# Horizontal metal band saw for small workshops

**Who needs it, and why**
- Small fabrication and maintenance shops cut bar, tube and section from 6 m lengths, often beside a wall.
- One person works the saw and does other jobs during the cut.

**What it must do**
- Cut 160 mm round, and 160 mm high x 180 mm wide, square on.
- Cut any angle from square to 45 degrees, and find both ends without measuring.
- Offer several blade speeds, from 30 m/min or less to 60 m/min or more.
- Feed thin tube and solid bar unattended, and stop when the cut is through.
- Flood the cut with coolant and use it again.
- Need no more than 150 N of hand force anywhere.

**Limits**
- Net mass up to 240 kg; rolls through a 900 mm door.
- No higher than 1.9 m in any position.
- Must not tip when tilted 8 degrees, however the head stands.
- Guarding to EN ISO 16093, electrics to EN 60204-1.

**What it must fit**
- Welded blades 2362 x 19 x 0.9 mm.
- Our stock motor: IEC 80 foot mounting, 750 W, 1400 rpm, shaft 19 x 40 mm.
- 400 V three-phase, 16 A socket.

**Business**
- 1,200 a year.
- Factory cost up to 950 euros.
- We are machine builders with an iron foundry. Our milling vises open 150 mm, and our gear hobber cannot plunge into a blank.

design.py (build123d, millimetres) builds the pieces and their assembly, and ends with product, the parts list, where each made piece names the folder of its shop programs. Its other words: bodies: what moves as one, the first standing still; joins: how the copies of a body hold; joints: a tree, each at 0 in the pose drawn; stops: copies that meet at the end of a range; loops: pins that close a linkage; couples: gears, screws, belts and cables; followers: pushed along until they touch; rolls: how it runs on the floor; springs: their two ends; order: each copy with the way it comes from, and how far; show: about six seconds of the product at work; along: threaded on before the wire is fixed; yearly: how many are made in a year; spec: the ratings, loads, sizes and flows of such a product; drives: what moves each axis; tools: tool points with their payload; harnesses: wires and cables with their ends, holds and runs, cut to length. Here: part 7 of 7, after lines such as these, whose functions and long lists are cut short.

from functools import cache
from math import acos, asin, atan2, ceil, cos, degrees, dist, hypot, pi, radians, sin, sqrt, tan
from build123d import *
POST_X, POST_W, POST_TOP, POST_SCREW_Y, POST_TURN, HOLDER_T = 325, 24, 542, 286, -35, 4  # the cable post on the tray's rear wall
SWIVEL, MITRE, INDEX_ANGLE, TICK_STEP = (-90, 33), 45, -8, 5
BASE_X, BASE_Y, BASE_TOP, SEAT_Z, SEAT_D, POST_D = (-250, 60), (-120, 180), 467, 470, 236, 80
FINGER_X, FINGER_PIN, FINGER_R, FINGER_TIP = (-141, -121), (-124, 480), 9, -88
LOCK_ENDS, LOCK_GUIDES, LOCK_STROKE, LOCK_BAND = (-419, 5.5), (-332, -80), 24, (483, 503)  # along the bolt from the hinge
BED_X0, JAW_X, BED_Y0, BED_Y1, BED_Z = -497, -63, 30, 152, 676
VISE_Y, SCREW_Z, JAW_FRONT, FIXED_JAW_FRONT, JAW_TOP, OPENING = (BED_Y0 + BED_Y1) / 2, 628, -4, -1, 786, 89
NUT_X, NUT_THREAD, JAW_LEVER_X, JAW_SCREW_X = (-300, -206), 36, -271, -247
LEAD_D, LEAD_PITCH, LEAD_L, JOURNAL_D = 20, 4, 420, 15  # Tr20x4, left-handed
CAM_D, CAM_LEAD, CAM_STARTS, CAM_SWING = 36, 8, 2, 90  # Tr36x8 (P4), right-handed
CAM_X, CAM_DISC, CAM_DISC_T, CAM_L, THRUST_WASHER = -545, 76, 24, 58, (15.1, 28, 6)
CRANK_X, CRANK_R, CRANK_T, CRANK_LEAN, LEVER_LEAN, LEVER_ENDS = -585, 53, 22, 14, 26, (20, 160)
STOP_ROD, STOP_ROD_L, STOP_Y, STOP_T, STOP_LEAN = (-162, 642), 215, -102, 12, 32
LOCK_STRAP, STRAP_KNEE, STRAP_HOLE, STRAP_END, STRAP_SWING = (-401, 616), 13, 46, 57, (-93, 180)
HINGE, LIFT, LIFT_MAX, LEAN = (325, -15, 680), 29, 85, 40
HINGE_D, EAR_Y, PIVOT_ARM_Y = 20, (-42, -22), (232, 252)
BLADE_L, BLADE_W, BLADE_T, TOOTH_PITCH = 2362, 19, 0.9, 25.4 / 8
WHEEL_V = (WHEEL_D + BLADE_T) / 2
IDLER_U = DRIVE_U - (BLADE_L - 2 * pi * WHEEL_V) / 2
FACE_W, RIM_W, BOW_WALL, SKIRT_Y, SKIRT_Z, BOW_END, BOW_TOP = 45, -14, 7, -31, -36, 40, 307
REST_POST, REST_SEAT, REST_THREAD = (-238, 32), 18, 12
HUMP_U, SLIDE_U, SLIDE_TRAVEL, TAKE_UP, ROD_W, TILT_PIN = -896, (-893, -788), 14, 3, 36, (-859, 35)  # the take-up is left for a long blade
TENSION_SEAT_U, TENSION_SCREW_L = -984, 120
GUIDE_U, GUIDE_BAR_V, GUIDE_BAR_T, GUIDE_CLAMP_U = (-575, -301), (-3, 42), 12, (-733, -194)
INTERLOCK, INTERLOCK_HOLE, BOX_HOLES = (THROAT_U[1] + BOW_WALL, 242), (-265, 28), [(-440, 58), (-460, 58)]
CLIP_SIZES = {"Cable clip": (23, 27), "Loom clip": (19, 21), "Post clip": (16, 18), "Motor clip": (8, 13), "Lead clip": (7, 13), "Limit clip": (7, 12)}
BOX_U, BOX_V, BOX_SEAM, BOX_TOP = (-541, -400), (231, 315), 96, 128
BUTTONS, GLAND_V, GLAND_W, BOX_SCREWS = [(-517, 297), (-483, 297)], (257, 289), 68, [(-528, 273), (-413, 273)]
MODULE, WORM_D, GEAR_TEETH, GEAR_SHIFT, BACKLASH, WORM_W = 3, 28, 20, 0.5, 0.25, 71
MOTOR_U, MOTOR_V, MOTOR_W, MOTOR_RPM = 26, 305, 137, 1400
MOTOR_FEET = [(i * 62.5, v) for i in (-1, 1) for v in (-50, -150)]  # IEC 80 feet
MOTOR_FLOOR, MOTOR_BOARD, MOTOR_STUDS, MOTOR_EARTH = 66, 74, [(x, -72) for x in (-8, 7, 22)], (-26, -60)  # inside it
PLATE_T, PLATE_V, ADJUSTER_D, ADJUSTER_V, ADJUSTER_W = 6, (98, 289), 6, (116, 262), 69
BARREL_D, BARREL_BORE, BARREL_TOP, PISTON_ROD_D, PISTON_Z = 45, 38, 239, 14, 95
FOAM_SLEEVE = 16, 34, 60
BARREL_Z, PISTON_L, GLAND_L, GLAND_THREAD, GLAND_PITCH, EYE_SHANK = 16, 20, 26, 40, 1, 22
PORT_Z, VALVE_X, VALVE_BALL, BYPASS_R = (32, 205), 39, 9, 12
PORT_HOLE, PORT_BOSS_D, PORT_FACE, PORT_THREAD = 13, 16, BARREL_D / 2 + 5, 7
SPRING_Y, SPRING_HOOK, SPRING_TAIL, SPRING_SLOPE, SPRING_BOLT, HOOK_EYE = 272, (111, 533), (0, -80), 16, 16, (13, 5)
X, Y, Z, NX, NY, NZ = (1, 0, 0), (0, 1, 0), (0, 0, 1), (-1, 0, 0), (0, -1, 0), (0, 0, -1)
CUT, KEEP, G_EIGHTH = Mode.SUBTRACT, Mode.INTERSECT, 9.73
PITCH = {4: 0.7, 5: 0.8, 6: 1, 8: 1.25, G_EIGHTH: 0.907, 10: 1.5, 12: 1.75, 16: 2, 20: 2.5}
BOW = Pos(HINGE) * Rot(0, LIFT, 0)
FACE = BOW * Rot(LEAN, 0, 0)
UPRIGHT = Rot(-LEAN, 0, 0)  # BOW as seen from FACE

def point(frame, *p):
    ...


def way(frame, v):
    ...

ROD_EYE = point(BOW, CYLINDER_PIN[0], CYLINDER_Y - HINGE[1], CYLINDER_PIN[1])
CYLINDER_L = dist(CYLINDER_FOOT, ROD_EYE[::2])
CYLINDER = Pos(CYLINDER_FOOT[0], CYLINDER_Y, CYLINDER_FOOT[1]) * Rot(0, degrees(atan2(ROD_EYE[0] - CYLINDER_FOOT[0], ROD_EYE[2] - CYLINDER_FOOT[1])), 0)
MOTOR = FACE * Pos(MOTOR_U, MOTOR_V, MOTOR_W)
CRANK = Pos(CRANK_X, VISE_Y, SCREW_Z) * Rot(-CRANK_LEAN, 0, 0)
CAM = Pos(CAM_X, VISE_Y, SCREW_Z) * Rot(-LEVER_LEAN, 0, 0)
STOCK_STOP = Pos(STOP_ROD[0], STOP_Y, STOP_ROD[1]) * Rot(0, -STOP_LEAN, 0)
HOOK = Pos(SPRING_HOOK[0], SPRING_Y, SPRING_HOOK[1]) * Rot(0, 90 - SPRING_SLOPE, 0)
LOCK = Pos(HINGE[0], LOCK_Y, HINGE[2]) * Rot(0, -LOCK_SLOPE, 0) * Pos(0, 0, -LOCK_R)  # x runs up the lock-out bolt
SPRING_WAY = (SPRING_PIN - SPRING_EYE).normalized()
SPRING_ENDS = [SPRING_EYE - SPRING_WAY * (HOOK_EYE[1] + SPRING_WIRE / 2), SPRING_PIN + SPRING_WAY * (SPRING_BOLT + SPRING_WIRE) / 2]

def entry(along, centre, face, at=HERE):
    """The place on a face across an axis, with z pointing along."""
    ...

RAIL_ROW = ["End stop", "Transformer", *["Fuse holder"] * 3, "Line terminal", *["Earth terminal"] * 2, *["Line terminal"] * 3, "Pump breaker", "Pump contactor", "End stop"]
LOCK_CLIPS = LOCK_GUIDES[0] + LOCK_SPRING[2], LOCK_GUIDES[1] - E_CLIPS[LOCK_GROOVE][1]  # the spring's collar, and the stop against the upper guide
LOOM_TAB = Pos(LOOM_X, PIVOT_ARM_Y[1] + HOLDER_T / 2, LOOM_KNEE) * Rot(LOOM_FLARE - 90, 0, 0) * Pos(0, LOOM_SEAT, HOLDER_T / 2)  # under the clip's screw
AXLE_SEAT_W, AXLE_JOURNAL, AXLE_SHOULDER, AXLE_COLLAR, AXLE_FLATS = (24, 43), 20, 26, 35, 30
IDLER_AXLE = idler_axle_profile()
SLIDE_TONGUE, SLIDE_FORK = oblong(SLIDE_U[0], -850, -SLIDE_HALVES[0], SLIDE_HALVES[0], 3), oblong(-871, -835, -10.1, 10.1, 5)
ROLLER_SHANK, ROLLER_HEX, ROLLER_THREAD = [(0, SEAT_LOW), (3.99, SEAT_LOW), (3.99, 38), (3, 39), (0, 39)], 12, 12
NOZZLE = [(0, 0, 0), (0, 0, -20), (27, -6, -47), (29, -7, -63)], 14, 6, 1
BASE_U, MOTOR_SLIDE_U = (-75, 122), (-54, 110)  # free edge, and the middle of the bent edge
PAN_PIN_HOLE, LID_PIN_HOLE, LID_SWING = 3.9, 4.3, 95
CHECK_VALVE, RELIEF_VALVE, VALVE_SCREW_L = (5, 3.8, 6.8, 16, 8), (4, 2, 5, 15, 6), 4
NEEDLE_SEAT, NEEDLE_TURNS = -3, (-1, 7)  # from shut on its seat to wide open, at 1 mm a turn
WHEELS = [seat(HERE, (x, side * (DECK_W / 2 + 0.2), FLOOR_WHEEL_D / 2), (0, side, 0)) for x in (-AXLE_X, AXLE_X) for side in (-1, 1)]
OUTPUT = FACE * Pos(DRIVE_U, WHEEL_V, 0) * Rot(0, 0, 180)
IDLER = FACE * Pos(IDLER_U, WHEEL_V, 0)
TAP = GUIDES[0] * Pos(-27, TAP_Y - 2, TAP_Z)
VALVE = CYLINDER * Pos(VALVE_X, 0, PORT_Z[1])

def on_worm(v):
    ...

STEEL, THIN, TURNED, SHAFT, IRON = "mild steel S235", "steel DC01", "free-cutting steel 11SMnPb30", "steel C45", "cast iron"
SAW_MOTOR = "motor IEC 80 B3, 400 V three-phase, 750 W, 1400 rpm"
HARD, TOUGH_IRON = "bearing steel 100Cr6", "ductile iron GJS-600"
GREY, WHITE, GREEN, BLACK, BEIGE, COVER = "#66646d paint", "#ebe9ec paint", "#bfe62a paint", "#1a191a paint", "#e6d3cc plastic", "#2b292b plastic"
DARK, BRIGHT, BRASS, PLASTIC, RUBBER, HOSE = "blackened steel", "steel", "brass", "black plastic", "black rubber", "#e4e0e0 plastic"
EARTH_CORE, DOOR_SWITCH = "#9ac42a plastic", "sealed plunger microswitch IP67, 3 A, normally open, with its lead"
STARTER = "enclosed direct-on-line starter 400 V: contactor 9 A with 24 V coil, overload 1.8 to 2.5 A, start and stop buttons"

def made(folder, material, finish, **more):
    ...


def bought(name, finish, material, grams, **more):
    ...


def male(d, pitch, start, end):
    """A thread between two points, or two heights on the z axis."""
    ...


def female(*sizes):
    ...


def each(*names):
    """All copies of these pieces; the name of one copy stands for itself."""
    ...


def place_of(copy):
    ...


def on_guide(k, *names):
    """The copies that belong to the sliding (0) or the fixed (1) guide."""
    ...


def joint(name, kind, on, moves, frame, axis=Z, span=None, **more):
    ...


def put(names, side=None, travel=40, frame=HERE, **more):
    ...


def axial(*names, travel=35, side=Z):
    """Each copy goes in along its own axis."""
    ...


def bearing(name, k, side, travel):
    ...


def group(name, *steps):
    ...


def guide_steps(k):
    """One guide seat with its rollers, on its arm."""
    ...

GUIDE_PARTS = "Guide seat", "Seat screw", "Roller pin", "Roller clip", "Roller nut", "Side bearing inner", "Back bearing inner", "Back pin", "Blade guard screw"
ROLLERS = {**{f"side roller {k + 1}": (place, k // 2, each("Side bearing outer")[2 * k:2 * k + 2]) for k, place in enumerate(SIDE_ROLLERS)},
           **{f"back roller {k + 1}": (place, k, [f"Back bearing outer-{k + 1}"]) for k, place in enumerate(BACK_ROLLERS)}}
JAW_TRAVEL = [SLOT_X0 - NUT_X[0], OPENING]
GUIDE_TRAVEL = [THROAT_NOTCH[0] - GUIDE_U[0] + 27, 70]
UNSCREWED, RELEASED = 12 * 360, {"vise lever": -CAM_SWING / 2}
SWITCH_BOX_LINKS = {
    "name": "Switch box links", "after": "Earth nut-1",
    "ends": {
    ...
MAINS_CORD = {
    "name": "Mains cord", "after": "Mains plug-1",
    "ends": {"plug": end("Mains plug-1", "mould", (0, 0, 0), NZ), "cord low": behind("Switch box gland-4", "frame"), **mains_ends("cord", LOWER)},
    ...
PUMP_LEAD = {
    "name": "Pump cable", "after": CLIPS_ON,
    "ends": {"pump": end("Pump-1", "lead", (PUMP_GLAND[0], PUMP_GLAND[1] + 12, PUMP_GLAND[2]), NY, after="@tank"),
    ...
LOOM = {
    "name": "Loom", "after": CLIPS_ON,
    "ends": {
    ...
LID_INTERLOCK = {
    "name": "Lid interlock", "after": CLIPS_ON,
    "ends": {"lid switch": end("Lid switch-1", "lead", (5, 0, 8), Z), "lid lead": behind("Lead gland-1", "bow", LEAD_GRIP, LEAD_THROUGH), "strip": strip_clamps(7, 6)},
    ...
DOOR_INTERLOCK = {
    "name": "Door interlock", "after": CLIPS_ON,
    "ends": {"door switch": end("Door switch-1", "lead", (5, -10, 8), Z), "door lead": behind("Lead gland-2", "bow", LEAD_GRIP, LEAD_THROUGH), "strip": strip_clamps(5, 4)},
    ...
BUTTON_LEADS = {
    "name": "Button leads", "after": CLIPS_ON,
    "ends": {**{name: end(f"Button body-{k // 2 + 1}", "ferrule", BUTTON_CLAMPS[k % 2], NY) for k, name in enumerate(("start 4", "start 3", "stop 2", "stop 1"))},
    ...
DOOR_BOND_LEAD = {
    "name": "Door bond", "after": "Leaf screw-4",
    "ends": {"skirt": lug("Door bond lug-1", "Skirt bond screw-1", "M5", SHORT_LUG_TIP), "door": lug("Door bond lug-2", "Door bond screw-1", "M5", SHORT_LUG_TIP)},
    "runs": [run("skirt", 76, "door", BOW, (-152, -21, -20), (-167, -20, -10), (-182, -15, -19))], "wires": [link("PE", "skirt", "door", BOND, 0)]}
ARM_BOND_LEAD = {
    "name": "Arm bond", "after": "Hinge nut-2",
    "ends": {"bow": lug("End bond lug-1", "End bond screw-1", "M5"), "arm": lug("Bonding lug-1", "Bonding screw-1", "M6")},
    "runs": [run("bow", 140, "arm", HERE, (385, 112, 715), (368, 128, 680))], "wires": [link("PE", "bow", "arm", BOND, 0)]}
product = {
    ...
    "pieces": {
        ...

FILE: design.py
        "Crank handle": bought("revolving handle M8 x 68", PLASTIC, "bakelite", 60, threads=[male(8, 1.25, 0, -14)]),
        "Cam sleeve": made("cam_sleeve", SHAFT, GREEN, threads=[female(12, 1.75, (CAM_DISC_T / 2, 0, 17), (CAM_DISC_T / 2, 0, CAM_DISC / 2))]),
        "Cam nut": made("cam_nut", "ductile iron", GREEN),
        "Cam lever": made("cam_lever", "alloy steel 42CrMo4", DARK, threads=[male(12, 1.75, end, end + length) for end, length in zip(LEVER_ENDS, (18, -22))]),
        "Lever grip": bought("taper grip M12 x 58", PLASTIC, "bakelite", 25, threads=[female(12, 1.75, 0, 24)]),
        "Stop rod": made("stop_rod", TURNED, DARK, threads=[male(10, 1.5, 0, -14)]),
        "Stock stop": made("stock_stop", STEEL, "#2e2d31 paint"),
        "Stop knob": bought("lobed knob 22, M6 x 14", PLASTIC, "bakelite", 10, threads=[male(6, 1, 0, -14)]),
        "Lock strap": made("lock_strap", STEEL, BLACK),
        # Bow, hinge and guards
        "Bow": made("bow", IRON, WHITE, threads=[female(8, 1.25, point(UPRIGHT, *REST_POST, REST_SEAT), point(UPRIGHT, *REST_POST, REST_SEAT + REST_THREAD))]),
        "Pivot arm": made("pivot_arm", "ductile iron", BLACK, threads=[female(SPRING_BOLT, PITCH[SPRING_BOLT], *[(SPRING_TAIL[0], y, SPRING_TAIL[1]) for y in PIVOT_ARM_Y])]),
        "Hinge shaft": made("hinge_shaft", SHAFT, DARK),
        "Hinge washer": bought("hardened washer EN 14399-6 M16, 17 x 30 x 4", DARK, SHAFT, 15),
        "Hinge pin": {"bought": "ISO2338 8x50"},
        "Hinge spacer": made("hinge_spacer", "phosphor bronze", "bronze"),
        "Rest post": made("rest_post", TURNED, WHITE, threads=[male(8, 1.25, 0, 1 - REST_THREAD)]),
        "Name plate": made("name_plate", "aluminium 5052-H32", "#f8505a paint"),
        "End guard": made("end_guard", THIN, WHITE),
        "Throat guard": made("throat_guard", THIN, BLACK),
        "Wheel door": made("wheel_door", THIN, WHITE),
        "Hinge leaf": bought("weld-on butt hinge 72 mm", BLACK, STEEL, 40),
        "Door leaf": bought("weld-on butt hinge 72 mm", BLACK, STEEL, 25),
        "Door knob": bought("lobed knob 30, M6 x 12", PLASTIC, "bakelite", 15, threads=[male(6, 1, 0, -12)]),
        # Band wheels and tension
        "Blade": bought("band saw blade 2362 x 19 x 0.9, 8 teeth an inch", BRIGHT, "spring steel", 305, flexible=True),
        "Drive wheel": made("drive_wheel", IRON, BLACK),
        "Drive wheel key": bought("parallel key DIN 6885 8 x 7 x 25", BRIGHT, SHAFT, 10),
        "Drive wheel circlip": bought("circlip DIN 471 25 x 1.2", DARK, "spring steel", 1.9),
        "Idler wheel": made("idler_wheel", IRON, BLACK),
        "Idler bearing outer": bought("ball bearing 6004-2RS", BRIGHT, HARD, 47),
        "Idler bearing inner": bought("ball bearing 6004-2RS", BRIGHT, HARD, 22),
        "Idler spacer": made("idler_spacer", TURNED, BRIGHT),
        "Idler axle": made("idler_axle", "alloy steel 42CrMo4", BRIGHT, threads=[male(12, 1.75, AXLE_SEAT_W[0], IDLER_AXLE[-1][1])]),
        "Idler circlip": bought("circlip DIN 471 20 x 1.2", DARK, "spring steel", 1.3),
        "Axle seat": made("axle_seat", SHAFT, DARK, threads=[female(12, 1.75, *[(IDLER_U, 0, w) for w in AXLE_SEAT_W])]),
        "Tilt pin": bought("hardened dowel pin ISO 8734 6 x 28", BRIGHT, HARD, 6),

        "Tension slide": made("tension_slide", "ductile iron", BLACK, threads=[female(10, 1.5, (SLIDE_U[0], 0, ROD_W), (SLIDE_FORK[0][0], 0, ROD_W))]),
        "Slide strip": made("slide_strip", STEEL, DARK),
        "Disc spring": bought("disc spring DIN 2093 23 x 10.2 x 1.25", DARK, "spring steel", 3),
        "Tension bearing": bought("needle thrust bearing AXK 1024 with washers AS and LS, 10 x 24 x 5.75", BRIGHT, HARD, 14),
        "Tension knob": bought("lobed knob 63 on a screw M10 x 120", PLASTIC, SHAFT, 160, threads=[male(10, 1.5, -16, -TENSION_SCREW_L)]),
        # Blade guides
        "Sliding guide arm": made("sliding_guide_arm", "ductile iron", BLACK),
        "Guide knob": bought("lobed knob 60, M10 x 28", PLASTIC, "bakelite", 90, threads=[male(10, 1.5, 0, -28)]),
        "Fixed guide arm": made("fixed_guide_arm", "ductile iron", BLACK),
        "Guide seat": made("guide_seat", "ductile iron", BLACK),
        "Roller pin": made("roller_pin", SHAFT, BRIGHT, threads=[male(8, 1.25, *[ROLLER_SHANK[-1][1] - length for length in (0, ROLLER_THREAD)])]),
        "Roller clip": {"bought": "DIN6799 6"},
        "Side bearing inner": bought("ball bearing 608-2RS", BRIGHT, HARD, 3),
        "Side bearing outer": bought("ball bearing 608-2RS", BRIGHT, HARD, 9),
        "Back bearing inner": bought("ball bearing 608-2RS", BRIGHT, HARD, 3),
        "Back bearing outer": bought("ball bearing 608-2RS", BRIGHT, HARD, 9),
        "Back pin": {"bought": "ISO2338 8x40"},
        "Blade guard": made("blade_guard", THIN, "#dc2020 paint"),
        "Fixed blade guard": made("fixed_blade_guard", THIN, BLACK),
        "Brush bracket": made("brush_bracket", THIN, BLACK),
        "Brush": bought("wire wheel brush 50 x 8, bore 6", DARK, STEEL, 30),
        "Tap bracket": made("tap_bracket", THIN, "zinc steel"),
        "Coolant tap": bought("mini ball valve G1/8 with hose tail 8", BRASS, "brass CW617N", 50, threads=[male(G_EIGHTH, 0.907, (0, 0, 0), (9, 0, 0))]),
        "Tap hose clamp": bought("worm-drive hose clamp 8 to 12", BRIGHT, "stainless steel 304", 9),
        "Tap lever": bought("mini ball valve G1/8 with hose tail 8", "#e04848 plastic", "PA6", 5),
        "Nozzle elbow": bought("compression elbow G1/8 female, 6 mm", BRASS, "brass CW617N", 35, threads=[female(G_EIGHTH, 0.907, (0, 0, 0), (9, 0, 0))]),
        "Nozzle": made("nozzle", "copper", "copper"),
        # Gearbox
        "Gear housing": made("gear_housing", IRON, BLACK),
        "Gear lid": made("gear_lid", IRON, BLACK),
        "Lid gasket": made("lid_gasket", "card", "card"),
        "Lid dowel": {"bought": "ISO2338 5x12"},
        "Breather": bought("breather plug G1/8", DARK, TURNED, 9, threads=[male(G_EIGHTH, 0.907, 0, -8)]),
        "Level plug": bought("socket pipe plug DIN 906 R1/8", DARK, TURNED, 3, threads=[male(G_EIGHTH, 0.907, 0, -7)]),
        "Drain plug": bought("socket pipe plug DIN 906 R1/8", DARK, TURNED, 3, threads=[male(G_EIGHTH, 0.907, 0, -7)]),
        "Output shaft": made("output_shaft", SHAFT, BRIGHT),
        "Output bearing inner": bought("ball bearing 6005-2RS", BRIGHT, HARD, 27),
        "Output bearing outer": bought("ball bearing 6005-2RS", BRIGHT, HARD, 53),
        "Output seal": bought("shaft seal 30 x 47 x 7", RUBBER, "rubber NBR", 14),
        "Output spacer": made("output_spacer", TURNED, BRIGHT),
        "Worm wheel": made("worm_wheel", "bronze CuAl10", "bronze"),
        "Worm wheel key": bought("parallel key DIN 6885 8 x 7 x 28", BRIGHT, SHAFT, 11),
        "Worm shaft": made("worm_shaft", "case-hardening steel 16MnCr5", BRIGHT),
        "Worm bearing inner": bought("ball bearing 6003-2RS", BRIGHT, HARD, 13),
        "Worm bearing outer": bought("ball bearing 6003-2RS", BRIGHT, HARD, 26),
        "Worm thrust bearing inner": bought("thrust ball bearing 51203", BRIGHT, HARD, 32),
        "Worm thrust bearing outer": bought("thrust ball bearing 51203", BRIGHT, HARD, 18),
        "Wave washer": bought("bearing preload wave washer 27 x 34 x 0.4, 3 high", DARK, "spring steel", 1.1, flexible=True),
        "Worm seal": bought("shaft seal 17 x 28 x 7", RUBBER, "rubber NBR", 8),
        "Worm spacer": made("worm_spacer", TURNED, BRIGHT),
        "Worm cap": made("worm_cap", TURNED, DARK),
        "Cap gasket": made("cap_gasket", "card", "card"),
        # Motor and belt
        "Motor base": made("motor_base", STEEL, BLACK),
        "Motor slide": made("motor_slide", STEEL, BLACK,
                            threads=[female(ADJUSTER_D, PITCH[ADJUSTER_D], *[(MOTOR_SLIDE_U[1] + side * PLATE_T / 2, v, ADJUSTER_W) for side in (-1, 1)]) for v in ADJUSTER_V]),
        "Motor": bought(SAW_MOTOR, BLACK, "aluminium A380", 10270, threads=[female(4, 0.7, (*MOTOR_EARTH, MOTOR_BOARD), (*MOTOR_EARTH, MOTOR_FLOOR))]),
        "Motor board": bought(SAW_MOTOR, PLASTIC, "bakelite", 30, threads=[male(4, 0.7, (*at, MOTOR_BOARD), (*at, MOTOR_BOARD + 8)) for at in MOTOR_STUDS]),
        "Motor lid": bought(SAW_MOTOR, BLACK, "aluminium A380", 200),
        "Motor lug": bought("ring terminal M4, 1.5 mm2", "zinc steel", "copper", 1),
        "Motor shaft": bought(SAW_MOTOR, BRIGHT, SHAFT, 440),
        "Motor pulley": made("motor_pulley", IRON, DARK),
        "Worm pulley": made("worm_pulley", IRON, DARK),
        "Motor stud": bought("knurled press-in stud M8 x 25", "zinc steel", SHAFT, 11, threads=[male(8, 1.25, 7, 25)]),
        "Motor nut": bought("serrated flange nut DIN 6923 M8", DARK, SHAFT, 7, threads=[female(8, 1.25, 0, 8)]),
        "Worm pulley key": bought("parallel key DIN 6885 5 x 5 x 30", BRIGHT, SHAFT, 6),
        "Belt": bought("cogged V-belt XPZ 700", RUBBER, "rubber", 48),
        "Belt pan": made("belt_pan", "ABS", COVER),
        "Belt lid": made("belt_lid", "ABS", COVER),
        "Lid pin": bought("grooved pin ISO 8741 4 x 60", "zinc steel", TURNED, 6),
        "Cover post": made("cover_post", TURNED, "zinc steel"),
        "Cover post washer": bought("washer ISO 7093 6.4 x 18 x 1.6", "zinc steel", STEEL, 3),
        "Lid knob": bought("lobed knob 30, M6 x 12", PLASTIC, "bakelite", 15, threads=[male(6, 1, 0, -12)]),
        "Switch bracket": made("switch_bracket", THIN, "zinc steel"),
        "Lid switch": bought(DOOR_SWITCH, PLASTIC, "PBT-GF30", 8),
        "Lid plunger": bought(DOOR_SWITCH, "#e04848 plastic", "PBT-GF30", 0.3),
        # Starter
        "Starter box": bought(STARTER, BEIGE, "ABS V0", 150,
                              threads=[*[female(16, 1.5, (u, v, GLAND_W), (u + 3, v, GLAND_W)) for u in (BOX_U[0] + 1, BOX_U[1] - 4) for v in GLAND_V],
                                       *[female(8, 1.25, (u, BOX_V[1] - 1, w), (u, BOX_V[1] - 4, w)) for u, w in BOX_HOLES]]),
        "Starter lid": bought(STARTER, BEIGE, "ABS V0", 90),
        "Contactor": bought(STARTER, "grey plastic", "PA6-GF30 V0", 480),
        "Door switch": bought(DOOR_SWITCH, PLASTIC, "PBT-GF30", 8),
        "Door plunger": bought(DOOR_SWITCH, "#e04848 plastic", "PBT-GF30", 0.3),
        "Lead gland": bought("cable gland M8, for 3 to 5", PLASTIC, "PA6", 2, threads=[male(8, 1.25, 0, -6)]),
        "Lead gland nut": bought("gland lock nut M8", PLASTIC, "PA6", 0.2, threads=[female(8, 1.25, 0, 3)]),
        "Bonding lug": bought("ring terminal M6, 2.5 mm2", "zinc steel", "copper", 2),
        "Earth spacer": bought("spacer 6.4 x 12 x 4", BRASS, "brass C360", 3),
        "End bond lug": bought("ring terminal M5, 2.5 mm2", "zinc steel", "copper", 2),
        "Door bond lug": bought("ring terminal DIN 46234 M5, 2.5 mm2", "zinc steel", "copper", 1),
        "Terminal strip": bought("push-in terminal strip, four ways, 0.2 to 1.5 mm2", "grey plastic", "PA6 V0", 9),
        "Earth block": bought("push-in earth block, four clamps 0.5 to 2.5 mm2, foot for M6", EARTH_CORE, "brass C360", 14),
        "Button body": bought(STARTER, "grey plastic", "PA6", 20),
        "Start button": bought(STARTER, "#10b868 plastic", "PA6", 3),
        "Stop button": bought(STARTER, "#ee2a22 plastic", "PA6", 3),
        "Gland": {"bought": "GLAND M16", "finish": PLASTIC},
        **{name: bought(f"rubber-lined cable clip DIN 3016, {d} x 12", "zinc steel", STEEL, 3 + 0.4 * d) for name, (d, _) in CLIP_SIZES.items()},
        "Lock washer": bought("serrated lock washer DIN 6798 A 5.3", "zinc steel", "spring steel", 0.3),
        "Pan clip": bought("self-adhesive cable clip 14 x 14, for 4", PLASTIC, "PA6", 0.4),
        "Loom bracket": made("loom_bracket", STEEL, BLACK, threads=[female(5, 0.8, point(LOOM_TAB, 0, 0, 0), point(LOOM_TAB, 0, 0, -HOLDER_T))]),
        "Mains plug": bought("mains plug IEC 60309, 400 V 16 A, 3P+E", "#c8281e plastic", "PA6 V0", 130),
        # Downfeed cylinder
        "Barrel": made("barrel", STEEL, BLACK, threads=[female(GLAND_THREAD, GLAND_PITCH, BARREL_TOP - 10, BARREL_TOP)]),
        "Barrel foot": made("barrel_foot", STEEL, BLACK),
        "Port boss": made("port_boss", STEEL, BLACK),
        "Cylinder gland": made("cylinder_gland", "brass C360", BLACK, threads=[male(GLAND_THREAD, GLAND_PITCH, -10, 0)]),
        "Plug seal": bought("sealing ring DIN 7603 A 6 x 10", "copper", "copper", 0.5),
        "Gland seal": {"bought": "ORING 34.5x2", "material": "rubber NBR"},
        "Wiper": bought("rod wiper 14 x 20 x 4", RUBBER, "rubber NBR", 1),
        "Check ball": {"bought": "BALL 5"},
        "Check spring": made("check_spring", "spring steel", BRIGHT),
        "Check screw": bought("hollow lock screw M8 x 4", DARK, SHAFT, 1, threads=[male(8, 1.25, 0, VALVE_SCREW_L)]),
        "Relief ball": {"bought": "BALL 4"},
        "Relief spring": made("relief_spring", "spring steel", BRIGHT),
        "Relief screw": bought("hollow lock screw M6 x 4", DARK, SHAFT, 0.6, threads=[male(6, 1, 0, VALVE_SCREW_L)]),
        "Rod seal": {"bought": "ORING 13.4x2.5", "material": "rubber NBR"},
        "Foam sleeve": bought("closed-cell NBR foam tube 16 x 34 x 60", RUBBER, "rubber NBR", 8),
        "Piston": made("piston", IRON, BRIGHT),
        "Piston seal": {"bought": "ORING 32.5x3", "material": "rubber NBR"},
        "Piston rod": made("piston_rod", SHAFT, "chrome", threads=[male(10, 1.5, PISTON_Z - 14, PISTON_Z), male(8, 1.25, CYLINDER_L - EYE_SHANK, CYLINDER_L - EYE_SHANK + 11)]),
        "Rod eye": made("rod_eye", SHAFT, DARK, threads=[female(8, 1.25, -EYE_SHANK, -9)]),
        "Eye spacer": made("eye_spacer", TURNED, DARK),
        "Eye screw": bought("shoulder screw ISO 7379 12 x 40", DARK, "alloy steel 42CrMo4", 60, threads=[male(10, 1.5, -40, -56)]),
        "Foot pivot screw": bought("shoulder screw ISO 7379 12 x 50", DARK, "alloy steel 42CrMo4", 70, threads=[male(10, 1.5, -50, -66)]),
        "Needle valve": bought("angle metering valve G1/8, orifice 2", BRASS, "brass CW617N", 65,
                               threads=[male(G_EIGHTH, 0.907, (PORT_FACE - VALVE_X, 0, 0), (PORT_FACE - PORT_THREAD - VALVE_X, 0, 0)),
                                        female(G_EIGHTH, 0.907, -22, -14), female(6, 1, 8, 18)]),
        "Needle": bought("angle metering valve G1/8, orifice 2", BRASS, "brass C360", 20, threads=[male(6, 1, 4, 20)]),
        "Shutoff valve": bought("mini ball valve G1/8, 6 mm compression", BRASS, "brass CW617N", 65, threads=[male(G_EIGHTH, 0.907, 0, 7)]),
        "Shutoff lever": bought("mini ball valve G1/8, 6 mm compression", "#e04848 plastic", "PA6", 4),
        "Port union": bought("compression union G1/8, 6 mm", "zinc steel", TURNED, 15, threads=[male(G_EIGHTH, 0.907, 0, -PORT_THREAD)]),
        "Bypass tube": made("bypass_tube", "copper", "copper"),
    },
    "bodies": {
        "frame": ["Deck-1"],
        "arm": each("Swivel arm", "Rest bolt", "Rest nut", "Drip tray", "Drip hanger", "Hanger screw", "Upper stop pin", "Limit switch", "Limit switch screw",
            "Limit plate", "Limit plate washer", "Limit plate screw", "Stop buffer", "Lock-out spring",
            "Grease nipple", "Hinge bush", "Spring anchor", "Anchor nut", "Spring hook", "Hook nut", "Balance spring", "Foot pivot screw", "Bonding lug-1", "Bonding screw-1"),
        "lock-out": each("Lock-out bolt", "Lock-out clip"),
        "lock strap": each("Lock strap"),
        "transport screw": each("Transport screw"),
        "stop finger": each("Stop finger"),
        "swivel lever": each("Swivel lever"),
        "limit plunger": each("Limit plunger"),
        "jaw": each("Sliding jaw", "Vise nut", "Jaw screw", "Jaw lever"),
        "crank": each("Lead screw", "Thrust washer", "Crank", "Crank collar", "Crank pin", "Crank handle"),
        "cam": each("Cam sleeve", "Cam stop screw", "Cam lever", "Lever grip"),
        "stock stop": each("Stock stop", "Stop knob"),
        "bow": each("Bow", "Pivot arm", "Pivot arm screw", "Hinge shaft", "Hinge spacer", "Hinge washer", "Hinge nut", "Spring bolt", "Spring bolt nut", "Lug screw",
            "Hinge pin", "Lock-out finger", "Lock-out pin",
            "Rest post", "Name plate", "End guard", "End guard screw", "Hinge leaf", "Leaf screw", "Blade", "Slide strip", "Strip screw", "Tension bearing",
            "Fixed guide arm", "Guide bolt", "Guide washer", "Fixed blade guard", "Gear housing", "Gearbox screw", "Gear lid", "Gear lid screw", "Output bearing outer",
            "Output seal", "Worm bearing outer", "Worm thrust bearing outer", "Worm seal", "Worm spacer", "Worm cap", "Worm cap screw", "Motor base", "Motor base screw", "Motor slide",
            "Motor slide screw", "Adjuster", "Adjuster nut", "Motor", "Motor stud", "Motor nut", "Belt", "Belt pan", "Belt pan washer", "Belt pan screw", "Lid pin", "Cover post",
            "Cover post washer", "Cover post screw", "Starter box", "Starter lid", "Contactor", "Button body", "Starter screw", "Gland", "Eye spacer",
            "Eye screw", "Motor slide washer", "Lid gasket", "Lid dowel", "Breather", "Level plug", "Drain plug", "Cap gasket", "Wave washer",
            "Brush bracket", "Brush screw", "Brush nut", "Brush bracket screw",
            "Disc spring", "Door switch", "Door switch screw", "Lead gland", "Lead gland nut", "Earth block", "Throat guard", "Throat guard screw",
            "Earth spacer-1", "Bow earth screw", "Door bond lug-1", "Skirt bond screw", "Terminal strip", "Holder screw",
            "Switch bracket", "Lid switch", "Interlock screw", "Interlock nut", "Cable clip", "Clip screw", "Loom clip", "Lead clip", "Limit clip", "Motor clip", "Pan clip",
            "Short clip screw-1", "Short clip screw-3", "Short clip screw-4", "Loom bracket", "Loom bracket screw", "End bond lug", "End bond screw",
            "Motor board", "Motor lid", "Motor lug", "Motor lug nut", "Motor earth screw", "Lock washer-1", "Lock washer-2") + on_guide(1, *GUIDE_PARTS),
        "brush": each("Brush"),
        "door plunger": each("Door plunger"),
        "lid plunger": each("Lid plunger"),
        "wheel door": each("Wheel door", "Door leaf", "Door bond lug-2", "Door bond screw", "Lock washer-3", "Door bond nut"),
        "drive wheel": each("Drive wheel", "Drive wheel key", "Drive wheel circlip", "Output shaft", "Output bearing inner", "Worm wheel", "Worm wheel key", "Output spacer"),
        "idler": each("Idler wheel", "Idler bearing outer"),
        "tension slide": each("Idler bearing inner", "Idler spacer", "Idler axle", "Idler circlip", "Axle seat", "Tilt pin", "Tension slide",
            "Tracking screw", "Tracking lock screw"),
        "tension knob": each("Tension knob", "Tension lock nut"),
        "guide": each("Sliding guide arm", "Blade guard", "Tap bracket", "Tap bracket screw", "Coolant tap", "Hose end-2", "Tap hose clamp",
            "Nozzle elbow", "Nozzle") + on_guide(0, *GUIDE_PARTS),
        "guide knob": each("Guide knob"),
        "tap lever": each("Tap lever"),
        "worm": each("Worm shaft", "Worm bearing inner", "Worm thrust bearing inner", "Worm pulley", "Worm pulley key", "Worm pulley screw"),
        "rotor": each("Motor shaft", "Motor pulley", "Motor pulley screw"),
        "belt lid": each("Belt lid"),
        "lid knob": each("Lid knob"),
        "start button": each("Start button"),
        "stop button": each("Stop button"),
        "barrel": each("Barrel", "Barrel foot", "Port boss", "Fill plug", "Plug seal", "Cylinder gland", "Gland seal", "Rod seal", "Wiper", "Foam sleeve",
            "Needle valve", "Shutoff valve", "Port union", "Bypass tube"),
        "piston rod": each("Piston", "Piston seal", "Piston nut", "Check ball", "Check spring", "Check screw", "Relief ball", "Relief spring", "Relief screw", "Piston rod", "Rod eye"),
        "needle": each("Needle"),
        "shutoff lever": each("Shutoff lever"),
        **{name: rings for name, (_, _, rings) in ROLLERS.items()},
        **{f"door knob {k}": [f"Door knob-{k}"] for k in (1, 2)},
        **{f"floor wheel {k}": [f"Floor wheel-{k}"] for k in (1, 2, 3, 4)},
    },
    "joins": [
        # MIG fillet welds; the door's hinge leaves are spot welded
        ["Cabinet-1", "Deck-1", "weld"], ["Chip tray-1", "Cabinet-1", "weld"], ["Drain pipe-1", "Chip tray-1", "weld"],
        *[[member, other, "weld"] for member in each("Cross member") for other in each("Cabinet", "Chip tray")], ["Strainer nut-1", "Chip tray-1", "weld"],
        ["Drip hanger-1", "Drip tray-1", "weld"], *[[piece, "Barrel-1", "weld"] for piece in each("Barrel foot", "Port boss")],
        *[[leaf, "Wheel door-1", "weld"] for leaf in each("Door leaf")],
        ["Tank-1", "Deck-1", "rests"], *[[insert, "Tank-1", "crimp"] for insert in each("Tank insert")],
        *[[nut, "Cabinet-1", "press"] for nut in each("Clinch nut")], *[[bush, "Swivel arm-1", "press"] for bush in each("Hinge bush")],
        *[[stud, "Motor slide-1", "press"] for stud in each("Motor stud")], ["Wiper-1", "Cylinder gland-1", "press"],
        ["Foam sleeve-1", "Cylinder gland-1", "glue"], ["Piston-1", "Piston rod-1", "glue"],  # anaerobic sealant shuts the way along the rod
        *[[f"Cotter-{k + 1}", f"Axle-{k // 2 + 1}", "stake"] for k in range(4)],  # their legs are spread
        ["Name plate-1", "Bow-1", "glue"], ["Upper stop pin-1", "Swivel arm-1", "press"],
        *[[bar, "Cabinet-1", "weld"] for bar in each("Tie bar")[:4]], ["Tie bar-5", "Chip tray-1", "weld"], ["Cable post-1", "Chip tray-1", "weld"],
        *[[mount, "Switch box-1", "glue"] for mount in each("Tie mount")], *[[clip, "Belt pan-1", "glue"] for clip in each("Pan clip")],
        *[[f"Fuse-{k}", f"Fuse holder-{k}", "snap"] for k in (1, 2, 3)], *[[stop, "Rail-1", "clamp"] for stop in each("End stop")],
        *[[stud, "Cabinet-1", "weld"] for stud in each("Rail stud")],
        ["Drive wheel circlip-1", "Output shaft-1", "snap"], ["Idler circlip-1", "Idler axle-1", "snap"],  # opened with pliers and let into their grooves
        ["Stop buffer-1", "Upper stop pin-1", "press"], ["Hinge pin-1", "Pivot arm-1", "press"], ["Lock-out pin-1", "Lock-out finger-1", "press"],
        ["Finger pin-1", "Stop block-1", "press"], ["Crank pin-1", "Crank-1", "press"], ["Tilt pin-1", "Tension slide-1", "press"], ["Lid pin-1", "Belt pan-1", "press"],
        *[[f"Back pin-{k}", f"{other}-{k}", "press"] for k in (1, 2) for other in ("Guide seat", "Back bearing inner")],
        *[[ring, "Idler wheel-1", "press"] for ring in each("Idler bearing outer")],
        *[[ring, "Output shaft-1", "press"] for ring in each("Output bearing inner", "Drive wheel", "Worm wheel")],
        *[[ring, "Worm shaft-1", "press"] for ring in each("Worm bearing inner-2", "Worm thrust bearing inner")],
        *[[ring, "Gear housing-1", "press"] for ring in each("Output bearing outer-1", "Output bearing outer-2", "Output seal", "Lid dowel")], ["Worm seal-1", "Worm cap-1", "press"],
        # The hose is stretched over its tails, and clamped
        ["Hose end-1", "Pump-1", "press"], ["Hose end-1", "Pump hose clamp-1", "clamp"], ["Hose end-2", "Coolant tap-1", "press"], ["Hose end-2", "Tap hose clamp-1", "clamp"],
        # Olives under the nuts grip the tubes
        ["Nozzle-1", "Nozzle elbow-1", "crimp"], ["Bypass tube-1", "Shutoff valve-1", "crimp"], ["Bypass tube-1", "Port union-1", "crimp"],
    ],
    "joints": [
        joint("swivel lock", "screw", "frame", "swivel lever", place_of("Swivel lever-1"), span=[0, 90], pitch=1.75),
        joint("mitre", "hinge", "frame", "arm", Pos(*SWIVEL, SEAT_Z), span=[0, MITRE], after={"swivel lock": 90}, holds_by=["Clamp bar-1", "Swivel arm-1"]),
        joint("stop finger", "hinge", "frame", "stop finger", entry(X, FINGER_PIN, sum(FINGER_X) / 2), span=[0, 180], holds_by="hand"),
        joint("lift", "hinge", "arm", "bow", BOW, Y, [-LIFT, LIFT_MAX - LIFT], holds_by=["Piston seal-1", "Barrel-1"]),
        joint("lock-out", "slide", "arm", "lock-out", LOCK * Pos(LOCK_GUIDES[1], 0, 0), NX, [0, LOCK_STROKE]),
        joint("cylinder swing", "hinge", "arm", "barrel", CYLINDER, Y),
        joint("cylinder stroke", "slide", "barrel", "piston rod", CYLINDER * Pos(0, 0, BARREL_TOP),
              span=[BARREL_TOP + EYE_SHANK + 1 - CYLINDER_L, BARREL_TOP - GLAND_L - FOAM_SLEEVE[2] - PISTON_L - PISTON_Z]),
        joint("feed needle", "screw", "barrel", "needle", VALVE, span=[360 * turns for turns in NEEDLE_TURNS], pitch=1),
        joint("feed shutoff", "hinge", "barrel", "shutoff lever", place_of("Shutoff lever-1"), span=[-20, 70]),
        joint("limit plunger", "slide", "arm", "limit plunger", place_of("Limit plunger-1") * Pos(0, 0, 42), NZ, [0, 3]),
        joint("motor", "hinge", "bow", "rotor", MOTOR, Y),
        joint("worm", "hinge", "bow", "worm", on_worm(WHEEL_V)),
        joint("drive wheel", "hinge", "bow", "drive wheel", OUTPUT),
        joint("tension knob", "hinge", "bow", "tension knob", place_of("Tension knob-1"), span=[0, SLIDE_TRAVEL / 1.5 * 360], holds_by=["Tension knob-1", "Tension slide-1"]),
        joint("tension", "slide", "bow", "tension slide", IDLER * Pos(0, 0, FACE_W), X, [0, SLIDE_TRAVEL]),
        joint("idler", "hinge", "tension slide", "idler", IDLER),
        joint("guide lock", "screw", "bow", "guide knob", place_of("Guide knob-1"), span=[0, 180], pitch=1.5),
        joint("guide", "slide", "bow", "guide", place_of("Guide knob-1"), X, GUIDE_TRAVEL, after={"guide lock": 90}, holds_by=["Guide knob-1", "Sliding guide arm-1"]),
        *[joint(name, "hinge", ("guide", "bow")[k], name, place) for name, (place, k, _) in ROLLERS.items()],
        joint("coolant tap", "hinge", "guide", "tap lever", place_of("Tap lever-1"), span=[0, 90]),
        joint("brush", "hinge", "bow", "brush", place_of("Brush-1")),
        *[joint(f"{name.lower()} plunger", "slide", "bow", f"{name.lower()} plunger", place_of(f"{name} plunger-1") * Pos(0, 0, -6), NZ, [-1, 2]) for name in ("Door", "Lid")],
        joint("vise lever", "screw", "frame", "cam", CAM, X, [-CAM_SWING, 0], pitch=CAM_LEAD),
        joint("jaw", "slide", "frame", "jaw", Pos(JAW_LEVER_X, VISE_Y, BED_Z), X, JAW_TRAVEL, after=RELEASED),
        joint("crank", "screw", "jaw", "crank", Pos(NUT_X[0], VISE_Y, SCREW_Z), X, [360 * mm / LEAD_PITCH for mm in JAW_TRAVEL], pitch=-LEAD_PITCH, after=RELEASED),
        joint("transport screw", "screw", "bow", "transport screw", place_of("Transport screw-1"), span=[0, 14 * 360], pitch=1, comes_out=True),
        joint("lock strap", "hinge", "frame", "lock strap", place_of("Strap screw-1"), span=list(STRAP_SWING), after={"lift": -LIFT, "transport screw": 14 * 360},
              holds_by=["Strap screw-1", "Lock strap-1"]),
        # The stock stop also turns on its rod
        joint("stock stop", "slide", "frame", "stock stop", STOCK_STOP, NY, [STOP_Y + STOP_T - FIXED_JAW_FRONT, 70], comes_out=True, holds_by=["Stop knob-1", "Stop rod-1"]),
        *[joint(f"door knob {k}", "screw", "bow", f"door knob {k}", place_of(f"Door knob-{k}"), span=[0, UNSCREWED], pitch=1, comes_out=True) for k in (1, 2)],
        joint("wheel door", "hinge", "bow", "wheel door", place_of("Hinge leaf-1"), NX, [0, 90], after={"lift": LIFT_MAX - LIFT, "door knob 1": UNSCREWED, "door knob 2": UNSCREWED},
              holds_by=["Door knob-1", "Wheel door-1"]),
        joint("lid knob", "screw", "bow", "lid knob", place_of("Lid knob-1"), span=[0, UNSCREWED], pitch=1, comes_out=True),
        joint("belt lid", "hinge", "bow", "belt lid", place_of("Lid pin-1"), NZ, [0, LID_SWING], after={"lid knob": UNSCREWED}, holds_by=["Lid knob-1", "Belt lid-1"]),
        *[joint(f"{name.lower()} button", "slide", "bow", f"{name.lower()} button", place_of(f"{name} button-1"), NZ, [0, 3]) for name in ("Start", "Stop")],
        *[joint(f"floor wheel {k + 1}", "hinge", "frame", f"floor wheel {k + 1}", Pos(place.position), Y) for k, place in enumerate(WHEELS)],
    ],
    "stops": [
        {"joint": "mitre", "at": 0, "between": ["Swivel arm-1", "Stop finger-1"]},
        {"joint": "mitre", "at": MITRE, "between": ["Swivel arm-1", "Stop finger-1"]},
        {"joint": "lift", "at": -LIFT, "between": ["Rest post-1", "Rest bolt-1"]},
        {"joint": "lift", "at": LIFT_MAX - LIFT, "between": ["Pivot arm-1", "Stop buffer-1"]},
        {"joint": "lock-out", "at": 0, "between": ["Lock-out clip-2", "Swivel arm-1"]},
        *[{"joint": "vise lever", "at": at, "between": ["Cam stop screw-1", "Cam nut-1"]} for at in (-CAM_SWING, 0)],
        {"joint": "jaw", "at": JAW_TRAVEL[0], "between": ["Vise nut-1", "Vise bed-1"]},
        {"joint": "jaw", "at": JAW_TRAVEL[1], "between": ["Sliding jaw-1", "Fixed jaw-1"]},
        {"joint": "tension", "at": 0, "between": ["Idler wheel-1", "Blade-1"]},
        {"joint": "tension", "at": SLIDE_TRAVEL, "between": ["Axle seat-1", "Bow-1"]},
        {"joint": "guide", "at": GUIDE_TRAVEL[0], "between": ["Guide seat-1", "Bow-1"]},
        {"joint": "guide", "at": GUIDE_TRAVEL[1], "between": ["Sliding guide arm-1", "Guide knob-1"]},
        {"joint": "belt lid", "at": LID_SWING, "between": ["Belt lid-1", "Belt pan-1"]},
    ],
    "loops": [{"between": ["piston rod", "bow"], "at": ROD_EYE, "axis": Y}, {"between": ["crank", "cam"], "at": point(CAM, CAM_L / 2, 0, 0), "axis": X}],
    "couples": [
        {"follows": "worm", "drive": "motor", "between": ["Worm pulley-1", "Motor pulley-1"], "belt": "Belt-1"},  # on one of its four steps
        {"follows": "drive wheel", "drive": "worm", "ratio": 1 / GEAR_TEETH, "between": ["Worm wheel-1", "Worm shaft-1"]},
        {"follows": "idler", "drive": "drive wheel", "between": ["Idler wheel-1", "Drive wheel-1"], "belt": "Blade-1"},
        {"follows": "tension", "drive": "tension knob", "ratio": 1.5 / 360, "between": ["Tension slide-1", "Tension knob-1"]},
    ],
    "followers": [{"joint": "limit plunger", "between": ["Limit plunger-1", "Pivot arm-1"], "toward": -1},
                  {"joint": "lock-out", "between": ["Lock-out bolt-1", "Lock-out finger-1"], "toward": -1},
                  {"joint": "door plunger", "between": ["Door plunger-1", "Wheel door-1"], "toward": 1},
                  {"joint": "lid plunger", "between": ["Lid plunger-1", "Belt lid-1"], "toward": 1}],
    "springs": [{"copy": "Balance spring-1", "from": ["arm", SPRING_ENDS[0]], "to": ["bow", SPRING_ENDS[1]]},
                {"copy": "Lock-out spring-1", "from": ["arm", point(LOCK, LOCK_GUIDES[0], 0, 0)], "to": ["lock-out", point(LOCK, LOCK_CLIPS[0], 0, 0)]}],
    "rolls": {"along": X, "wheels": [[f"floor wheel {k}", f"Floor wheel-{k}"] for k in (1, 2, 3, 4)]},
    "drives": [{"joint": "motor", "by": ["Motor-1", "Motor shaft-1"], "rated": 5.1, "peak": 11.7, "speed": MOTOR_RPM * 6, "brake": False}],
    "tools": [{"on": "Vise bed-1", "at": [JAW_X - OPENING / 2, VISE_Y, BED_Z], "payload_kg": 60},
              {"on": "Blade-1", "at": point(BOW, sum(GUIDE_U) / 2, 0, -BLADE_W / 2), "payload_kg": 0}],
    # Supply: 400 V three-phase, 50 Hz, 2.3 A, fused at 10 A in the building, by a cord of 4 x 1.5 mm2 to the terminals in the switch box; the plug isolates.
    # All that only this fuse protects is 1.5 mm2. Saw motor, 750 W, in star: feeder to the starter's contactor and overload, motor cable to U1, V1, W1.
    # Coolant pump, 40 W: three phases through its own breaker and contactor, cable 4 x 0.75 mm2. The toggle switch puts that contactor's coil beside the starter's.
    # Control: 24 V, 0.5 A, from a transformer behind two 1 A fuses. Its 0 V is earthed; a third fuse and every stop lie in the other leg, so an earth fault stops the saw.
    # The interlocks of belt lid and wheel door (leads of 2 x 0.25 mm2), the end-of-cut switch (2 x 0.75 mm2) and the stop button lie in series with the coil;
    # the overload's contact is behind it. The start button bridges the holding contact. The control cable, 3 x 0.75 mm2, carries 24 V, 0 V and the coil's A1.
    # Earth, one core to a clamp: the rail's terminals take cord, feeder, pump, cabinet and 0 V; the block on the bow's earth screw takes feeder and motor.
    # Bonds of 2.5 mm2 cross the hinges of wheel door and bow; their seats are masked from the paint.
    "harnesses": [SWITCH_BOX_LINKS, DOOR_BOND_LEAD, ARM_BOND_LEAD, MAINS_CORD, LOOM, LID_INTERLOCK, DOOR_INTERLOCK, BUTTON_LEADS, PUMP_LEAD],
    "order": [
        # Stand
        put("Deck"), group("cabinet", put("Cabinet"), *axial("Clinch nut", "Rail stud", *each("Tie bar")[:4], travel=5)), put("@cabinet", Z), put("Cross member", Z),
        group("tray", put("Chip tray"), put("Strainer nut", NZ), put("Drain pipe", NZ), put("Tie bar-5", NZ), put("Cable post", Y)), put("@tray", Z, 190),
        put("Axle", NY, 620), *axial("Floor wheel", "Axle washer", travel=40), *axial("Cotter", side=X, travel=40),
        group("rail", put("Rail"), *[put(f"{name}-{RAIL_ROW[:k + 1].count(name)}", X, 300) for k, name in enumerate(RAIL_ROW)], put("Fuse", Y, 20)),
        group("switch box", put("Switch box"), *axial("Switch box gland"), put("Pump switch", Y, 120), *axial("Tie mount", travel=10)),
        put("@switch box", Y), put("Switch guard", NY), *axial("Switch nut"), put("@rail", Y, 110),
        *axial("Rail nut", "Earth screw", "Earth spacer-2", "Earth lug", "Earth nut", "Cabinet gland", "Tray gland", "Gland nut-4"),
        *axial("Tray grommet", side=NZ, travel=10), put("Gland nut-1", path=[(-85, 0, 0), (0, 120, 0)]),
        *[put(nut, path=[(0, -20, 0), (-70, 0, 0), (0, 100, 0)]) for nut in each("Gland nut")[1:3]],
        put("Strainer spacer", Z), put("Strainer", Z), *axial("Strainer screw"),
        # Swivel
        put("Swivel base", Z), *axial("Base screw"),
        group("arm", put("Swivel arm"), *axial("Hinge bush", side=NZ), *axial("Upper stop pin", "Stop buffer", "Grease nipple", "Bonding lug-1", "Bonding screw-1"),
              put("Lock-out spring", NZ, 60, LOCK), *axial("Lock-out bolt", travel=450), *axial("Lock-out clip", side=NX)),
        put("@arm", Z, 80), put("Top disc", Z), *axial("Disc screw"),

        put("Stop block", NY), *axial("Stop block screw"), put("Stop finger", Z), put("Finger pin", NX, 65),
        put("Clamp bar", NX), *axial("Clamp washer"), put("Swivel lever", Z, 50),
        group("rest", put("Rest bolt"), put("Rest nut", NZ)), put("@rest", Z),
        group("drip tray", put("Drip tray"), put("Drip hanger", Z)), put("@drip tray", X, 20), *axial("Hanger screw", travel=15),
        # Vise
        group("vise", put("Vise bed"), put("Vise nut", NZ, 100), put("Cam nut", NX, 15), *axial("Cam nut screw"),
              put("Lead screw", NX, 360, lead=-LEAD_PITCH, at=list(CRANK.position)), put("Thrust washer", NX, 110),
              put("Cam sleeve", NX, 100, lead=CAM_LEAD, at=list(CAM.position)), *axial("Cam stop screw"),
              put("Crank collar", NX, 50), put("Crank", NX, 50), *axial("Crank pin", "Crank handle", travel=40),
              *axial("Cam lever", "Lever grip"), put("Sliding jaw", Z), *axial("Jaw screw", "Jaw lever", travel=45), put("Lock strap", NY), *axial("Strap screw")),
        put("@vise", Z), *axial("Foot screw", travel=32), put("Fixed jaw", X), *axial("Fixed jaw screw", "Rest button", "Spare screw", "Stop rod", travel=38),
        put("Stock stop", NY, 100), *axial("Stop knob", travel=15),
        # Gearbox. The worm shaft stands on the press's anvil to take its bearings, and is then screwed into its wheel with them.
        group("worm", put("Worm shaft"), bearing("Worm thrust", 1, Z, 195), *axial("Worm spacer", travel=185), bearing("Worm", 2, Z, 110)),
        group("gearbox", put("Gear housing"), *axial("Drain plug", "Level plug", "Breather", "Lid dowel"), *axial("Wave washer", travel=200), bearing("Worm", 1, Z, 200),
              bearing("Output", 2, Z, 70), put("Output seal", Z, 55, FACE),
              *axial("Output shaft", travel=110), *axial("Output spacer", side=NZ, travel=45), bearing("Output", 1, NZ, 40),
              *[put(key, path=[way(place_of(key), move) for move in ((8, 0, 0), (0, 0, 50))]) for key in each("Worm wheel key")], *axial("Worm wheel", travel=50),
              put("@worm", Y, 200, FACE, lead=pi * MODULE, at=list(on_worm(WHEEL_V).position)), *axial("Cap gasket", travel=90),
              group("cap", put("Worm cap"), *axial("Worm seal", side=NZ)), put("@cap", Y, 100, FACE), *axial("Worm cap screw"),
              bearing("Output", 3, Z, 20), put("Lid gasket", Z, 20, FACE), put("Gear lid", Z, 30, FACE), *axial("Gear lid screw")),
        # Bow
        group("slide", put("Tension slide"), put("Axle seat", NZ, 30, FACE), *axial("Tilt pin", "Tracking screw", "Tracking lock screw")),
        group("idler", put("Idler wheel"), bearing("Idler", 2, Z, 20), *axial("Idler spacer", side=NZ), bearing("Idler", 1, NZ, 20)),
        group("sliding guide", *guide_steps(0), put("Tap bracket", Y, 30, BOW), *axial("Tap bracket screw"), put("Coolant tap, Tap lever", NX, 15, BOW),
              group("nozzle", put("Nozzle elbow"), put("Nozzle", NZ, 15, BOW)), put("@nozzle", X, 15, BOW), *axial("Hose end-2", "Tap hose clamp", side=NZ, travel=20)),
        group("brush", put("Brush screw"), *axial("Brush", "Brush nut-1", side=NZ), put("Brush bracket", NZ, 20, place_of("Brush-1")), *axial("Brush nut-2", travel=10)),
        group("fixed guide", *guide_steps(1)),
        group("bow", put("Bow"), put("Door switch, Door plunger", NZ, 30, FACE), *axial("Door switch screw", travel=20),
              put("Throat guard", NZ, 80, BOW), *axial("Throat guard screw", travel=12),
              put("Motor base", Z, 20, FACE), *axial("Motor base screw"),
              group("motor slide", put("Motor slide"), *axial("Motor stud", side=NZ)), put("@motor slide", Z, 40, FACE),
              *axial("Motor slide washer", "Motor slide screw"), put("Motor, Motor shaft, Motor board", Z, 40, FACE),
              *[put(copy, path=[way(FACE, move) for move in ((0, 0, 9.1), (0.14 * u, 0, 0), (0, 0, 6), (0.3 * u, 0, 0), (0, 0, 180))])
                for copy, (u, _) in zip(each("Motor nut"), MOTOR_FEET)],
              put("Name plate", Z, 10, FACE), put("@gearbox", Z, 60, FACE), *axial("Gearbox screw"), *axial("Drive wheel key", side=X, travel=8), put("Drive wheel", NZ, 40, FACE),
              *axial("Drive wheel circlip", travel=10), put("@slide", Z, 80, FACE), *axial("Slide strip", "Strip screw", "Disc spring", "Tension bearing"),
              put("Tension lock nut-1", NZ, 70, FACE), put("Tension lock nut-2", NZ, 70, FACE),
              *axial("Tension knob", travel=135),
              put("Idler axle", NZ, 20, FACE), put("@idler", NZ, 40, FACE), *axial("Idler circlip", travel=10),
              put("@sliding guide", path=[way(FACE, (130, 0, 0)), way(FACE, (0, 0, 150))]), put("@fixed guide", Z, 100, FACE), *axial("Guide knob", "Guide washer", "Guide bolt"),
              put("Blade", in_place="wound"), put("@brush", NZ, 80, BOW), *axial("Brush bracket screw", travel=12),
              *axial("Rest post", "Lug screw", "Transport screw"), put("End guard", NZ, 20, FACE), *axial("Limit clip", "Lock washer-1", "End guard screw"),
              *axial("Door bond lug-1", "Skirt bond screw", "End bond lug", "Lock washer-2", "End bond screw", travel=10),
              group("door", put("Wheel door"), *axial("Door bond screw", "Door bond lug-2", "Lock washer-3", "Door bond nut"),
                    put("Hinge leaf-1, Door leaf-1", NY, 40, FACE), put("Hinge leaf-2, Door leaf-2", NY, 40, FACE)), put("@door", NZ, 40, BOW),
              *axial("Leaf screw", "Door knob")),
        put("Lock-out finger", Z, 60), put("Hinge spacer-1", NY, 10), put("@bow", Z, 120), put("Hinge spacer-2", Y, 10), put("Pivot arm", Y, 60), *axial("Pivot arm screw"),
        put("Hinge shaft", NY, 320), *axial("Hinge washer", "Hinge nut", "Hinge pin", travel=55), *axial("Lock-out pin", side=NZ, travel=40),
        put("Limit plate", X, 10), *axial("Limit plate washer", "Limit plate screw", travel=20),
        put("Limit switch, Limit plunger", X, 10), *axial("Limit switch screw"),
        group("anchor", put("Spring anchor"), put("Anchor nut", NY)), put("@anchor", Y, 30),
        group("hook", put("Spring hook"), put("Hook nut-1", NZ, 55, HOOK)), put("@hook", Z, 50, HOOK), *axial("Hook nut-2"), put("Balance spring", tuple(SPRING_WAY), 15),
        group("spring bolt", put("Spring bolt"), put("Spring bolt nut", NY)), put("@spring bolt", Y),
        # Cylinder
        group("cylinder", put("Barrel"), put("Barrel foot", NZ, 15, CYLINDER), *axial("Port boss", travel=10),
              group("piston", put("Piston"), *axial("Check ball", "Check spring", "Check screw", "Relief ball", "Relief spring", "Relief screw", "Piston seal", side=NZ, travel=20),
                    *axial("Piston rod", "Piston nut")),
              put("@piston", Z, 165, CYLINDER), *axial("Plug seal", side=NZ), *axial("Fill plug"),
              group("gland", put("Cylinder gland"), *axial("Rod seal", "Wiper"), *axial("Gland seal", "Foam sleeve", side=NZ)),
              put("@gland", Z, 150, CYLINDER), put("Rod eye", Z, 20, CYLINDER),
              group("bypass", put("Needle valve, Needle"), put("Shutoff valve, Shutoff lever", NZ, 12, CYLINDER), put("Bypass tube", NZ, 12, CYLINDER), put("Port union", NX, 12, CYLINDER)),
              put("@bypass", X, 10, CYLINDER)),
        put("@cylinder", NY), put("Eye spacer", Z, 30), *axial("Foot pivot screw", "Eye screw", travel=60),
        # Belt and starter
        *[step for k in (1, 2) for step in (group(f"adjuster {k}", put(f"Adjuster-{k}"), put(f"Adjuster nut-{k}", NX, 25, FACE)), put(f"@adjuster {k}", X, 20, FACE))],
        group("interlock", put("Switch bracket"), put("Lid switch, Lid plunger", NX, 10, FACE), *axial("Interlock screw", "Interlock nut", travel=20)),
        group("belt pan", put("Belt pan"), *axial("Lead gland-4", "Lead gland nut", "Pan clip", travel=10)),
        put("@belt pan", Y, 70, FACE), *axial("Belt pan washer", "Belt pan screw"),
        put("@interlock", Y, 30, FACE), *axial("Cover post", "Cover post washer", "Cover post screw"),
        *axial("Worm pulley key", side=X, travel=8),
        *[step for name in ("Worm pulley", "Motor pulley") for step in (group(name.lower(), put(name), *axial(f"{name} screw", travel=70)), put(f"@{name.lower()}", Y, 65, FACE))],
        put("Belt", in_place="wound"),
        put("Starter box, Contactor", Z, 30, FACE), *axial("Starter screw", "Earth spacer-1", "Earth block", "Bow earth screw", "Terminal strip", "Holder screw", travel=60),
        *axial("Gland", travel=40), *axial(*each("Lead gland")[:3], travel=10),
        # Wiring: all lids are off, and the tank stands behind the cabinet; the clips close over the loom, from the starter down to the switch box
        *axial("Motor lug", "Motor lug nut", "Motor earth screw", travel=20), put("Loom bracket", Y, 10), *axial("Loom bracket screw", travel=15), put("Mains plug", Z),
        *axial("Cable clip", "Loom clip", "Lead clip", "Motor clip", "Post clip", "Clip screw", "Short clip screw", travel=12),
        put("Starter lid, Button body, Start button, Stop button", Z, 30, FACE), put("Motor lid", Z, 30, FACE), *axial("Switch box lid"),
        put("Belt lid", Y, 80, FACE), *axial("Lid pin", side=NZ, travel=65), *axial("Lid knob"),
        # Coolant tank
        group("tank", put("Tank"), put("Tank insert", Z, 15), put("Pump", Z, 160), *axial("Pump screw", "Pump gland", "Hose end-1", "Pump hose clamp", travel=25)), put("@tank", Y, 360),
        group("panel", put("Rear panel"), put("Grommet", Y, 10)), put("@panel", Y), *axial("Panel screw"),
    ],
    "show": [
        {"move": {"vise lever": -CAM_SWING, "crank": 0, "guide lock": 90}, "seconds": 0.3}, {"move": {"vise lever": -CAM_SWING, "crank": 1440, "guide": 25}, "seconds": 0.8},
        {"move": {"vise lever": 0, "crank": 1440, "guide lock": 0}, "seconds": 0.3}, {"move": {"start button": 3, "feed shutoff": 70, "feed needle": 360}, "seconds": 0.3},
        {"move": {"lift": -LIFT, "motor": 14400, "start button": 0}, "seconds": 1.8, "steady": True}, {"move": {"lift": 0, "swivel lock": 90, "guide lock": 90}, "seconds": 0.7},
        {"move": {"mitre": MITRE, "guide": 0}, "seconds": 0.9}, {"move": {"swivel lock": 0, "guide lock": 0}, "seconds": 0.2},
        {"move": {"lift": -LIFT, "motor": 26400}, "seconds": 1.5, "steady": True},
    ],
    "spec": {
        "grams": 185000,  # net, without oil and coolant
        "size": [1200, 610, None], "volts": 400, "watts": 790,
        "mates": [["Motor slide-1", "IEC 80 base", point(MOTOR, 0, -100, -80), way(FACE, Z)], ["Motor pulley-1", "keyed hub 19"]],
        "work": [{"drive": "crank", "by": "hand", "out": "jaw", "travel": JAW_TRAVEL[1] - JAW_TRAVEL[0], "newtons": 1500},
                 {"drive": "vise lever", "by": "hand", "out": "jaw", "travel": CAM_LEAD * CAM_SWING / 360, "newtons": 4000}],
        "loads": [{"on": "Fixed jaw-1", "newtons": 4900, "way": X, "at": [JAW_X, 60, BED_Z + 89]},  # at the middle of 178 round
                  {"on": "Sliding jaw-1", "newtons": 4900, "way": NX, "at": [JAW_X - OPENING, 60, BED_Z + 89]},
                  {"joint": "drive wheel", "newton_metres": 150}, {"in": "Barrel-1", "bar": 25}],
        "flows": [{"of": "oil", "bar": 25, "in": point(CYLINDER, 0, 0, PORT_Z[0]), "out": point(CYLINDER, 18, 0, PORT_Z[1]),
                   "open": {"feed shutoff": 70, "feed needle": 360 * NEEDLE_TURNS[1]}, "shut": {"feed shutoff": -20}, "bore": 1.5},
                  {"of": "coolant", "bar": 0.3, "in": point(TAP, -52, 0, 0), "out": point(place_of("Nozzle-1") * Pos(NOZZLE[0][-1]), -0.2, 0.1, 2),
                   "open": {"coolant tap": 0}, "shut": {"coolant tap": 90}, "bore": 3.5}],
    },
}
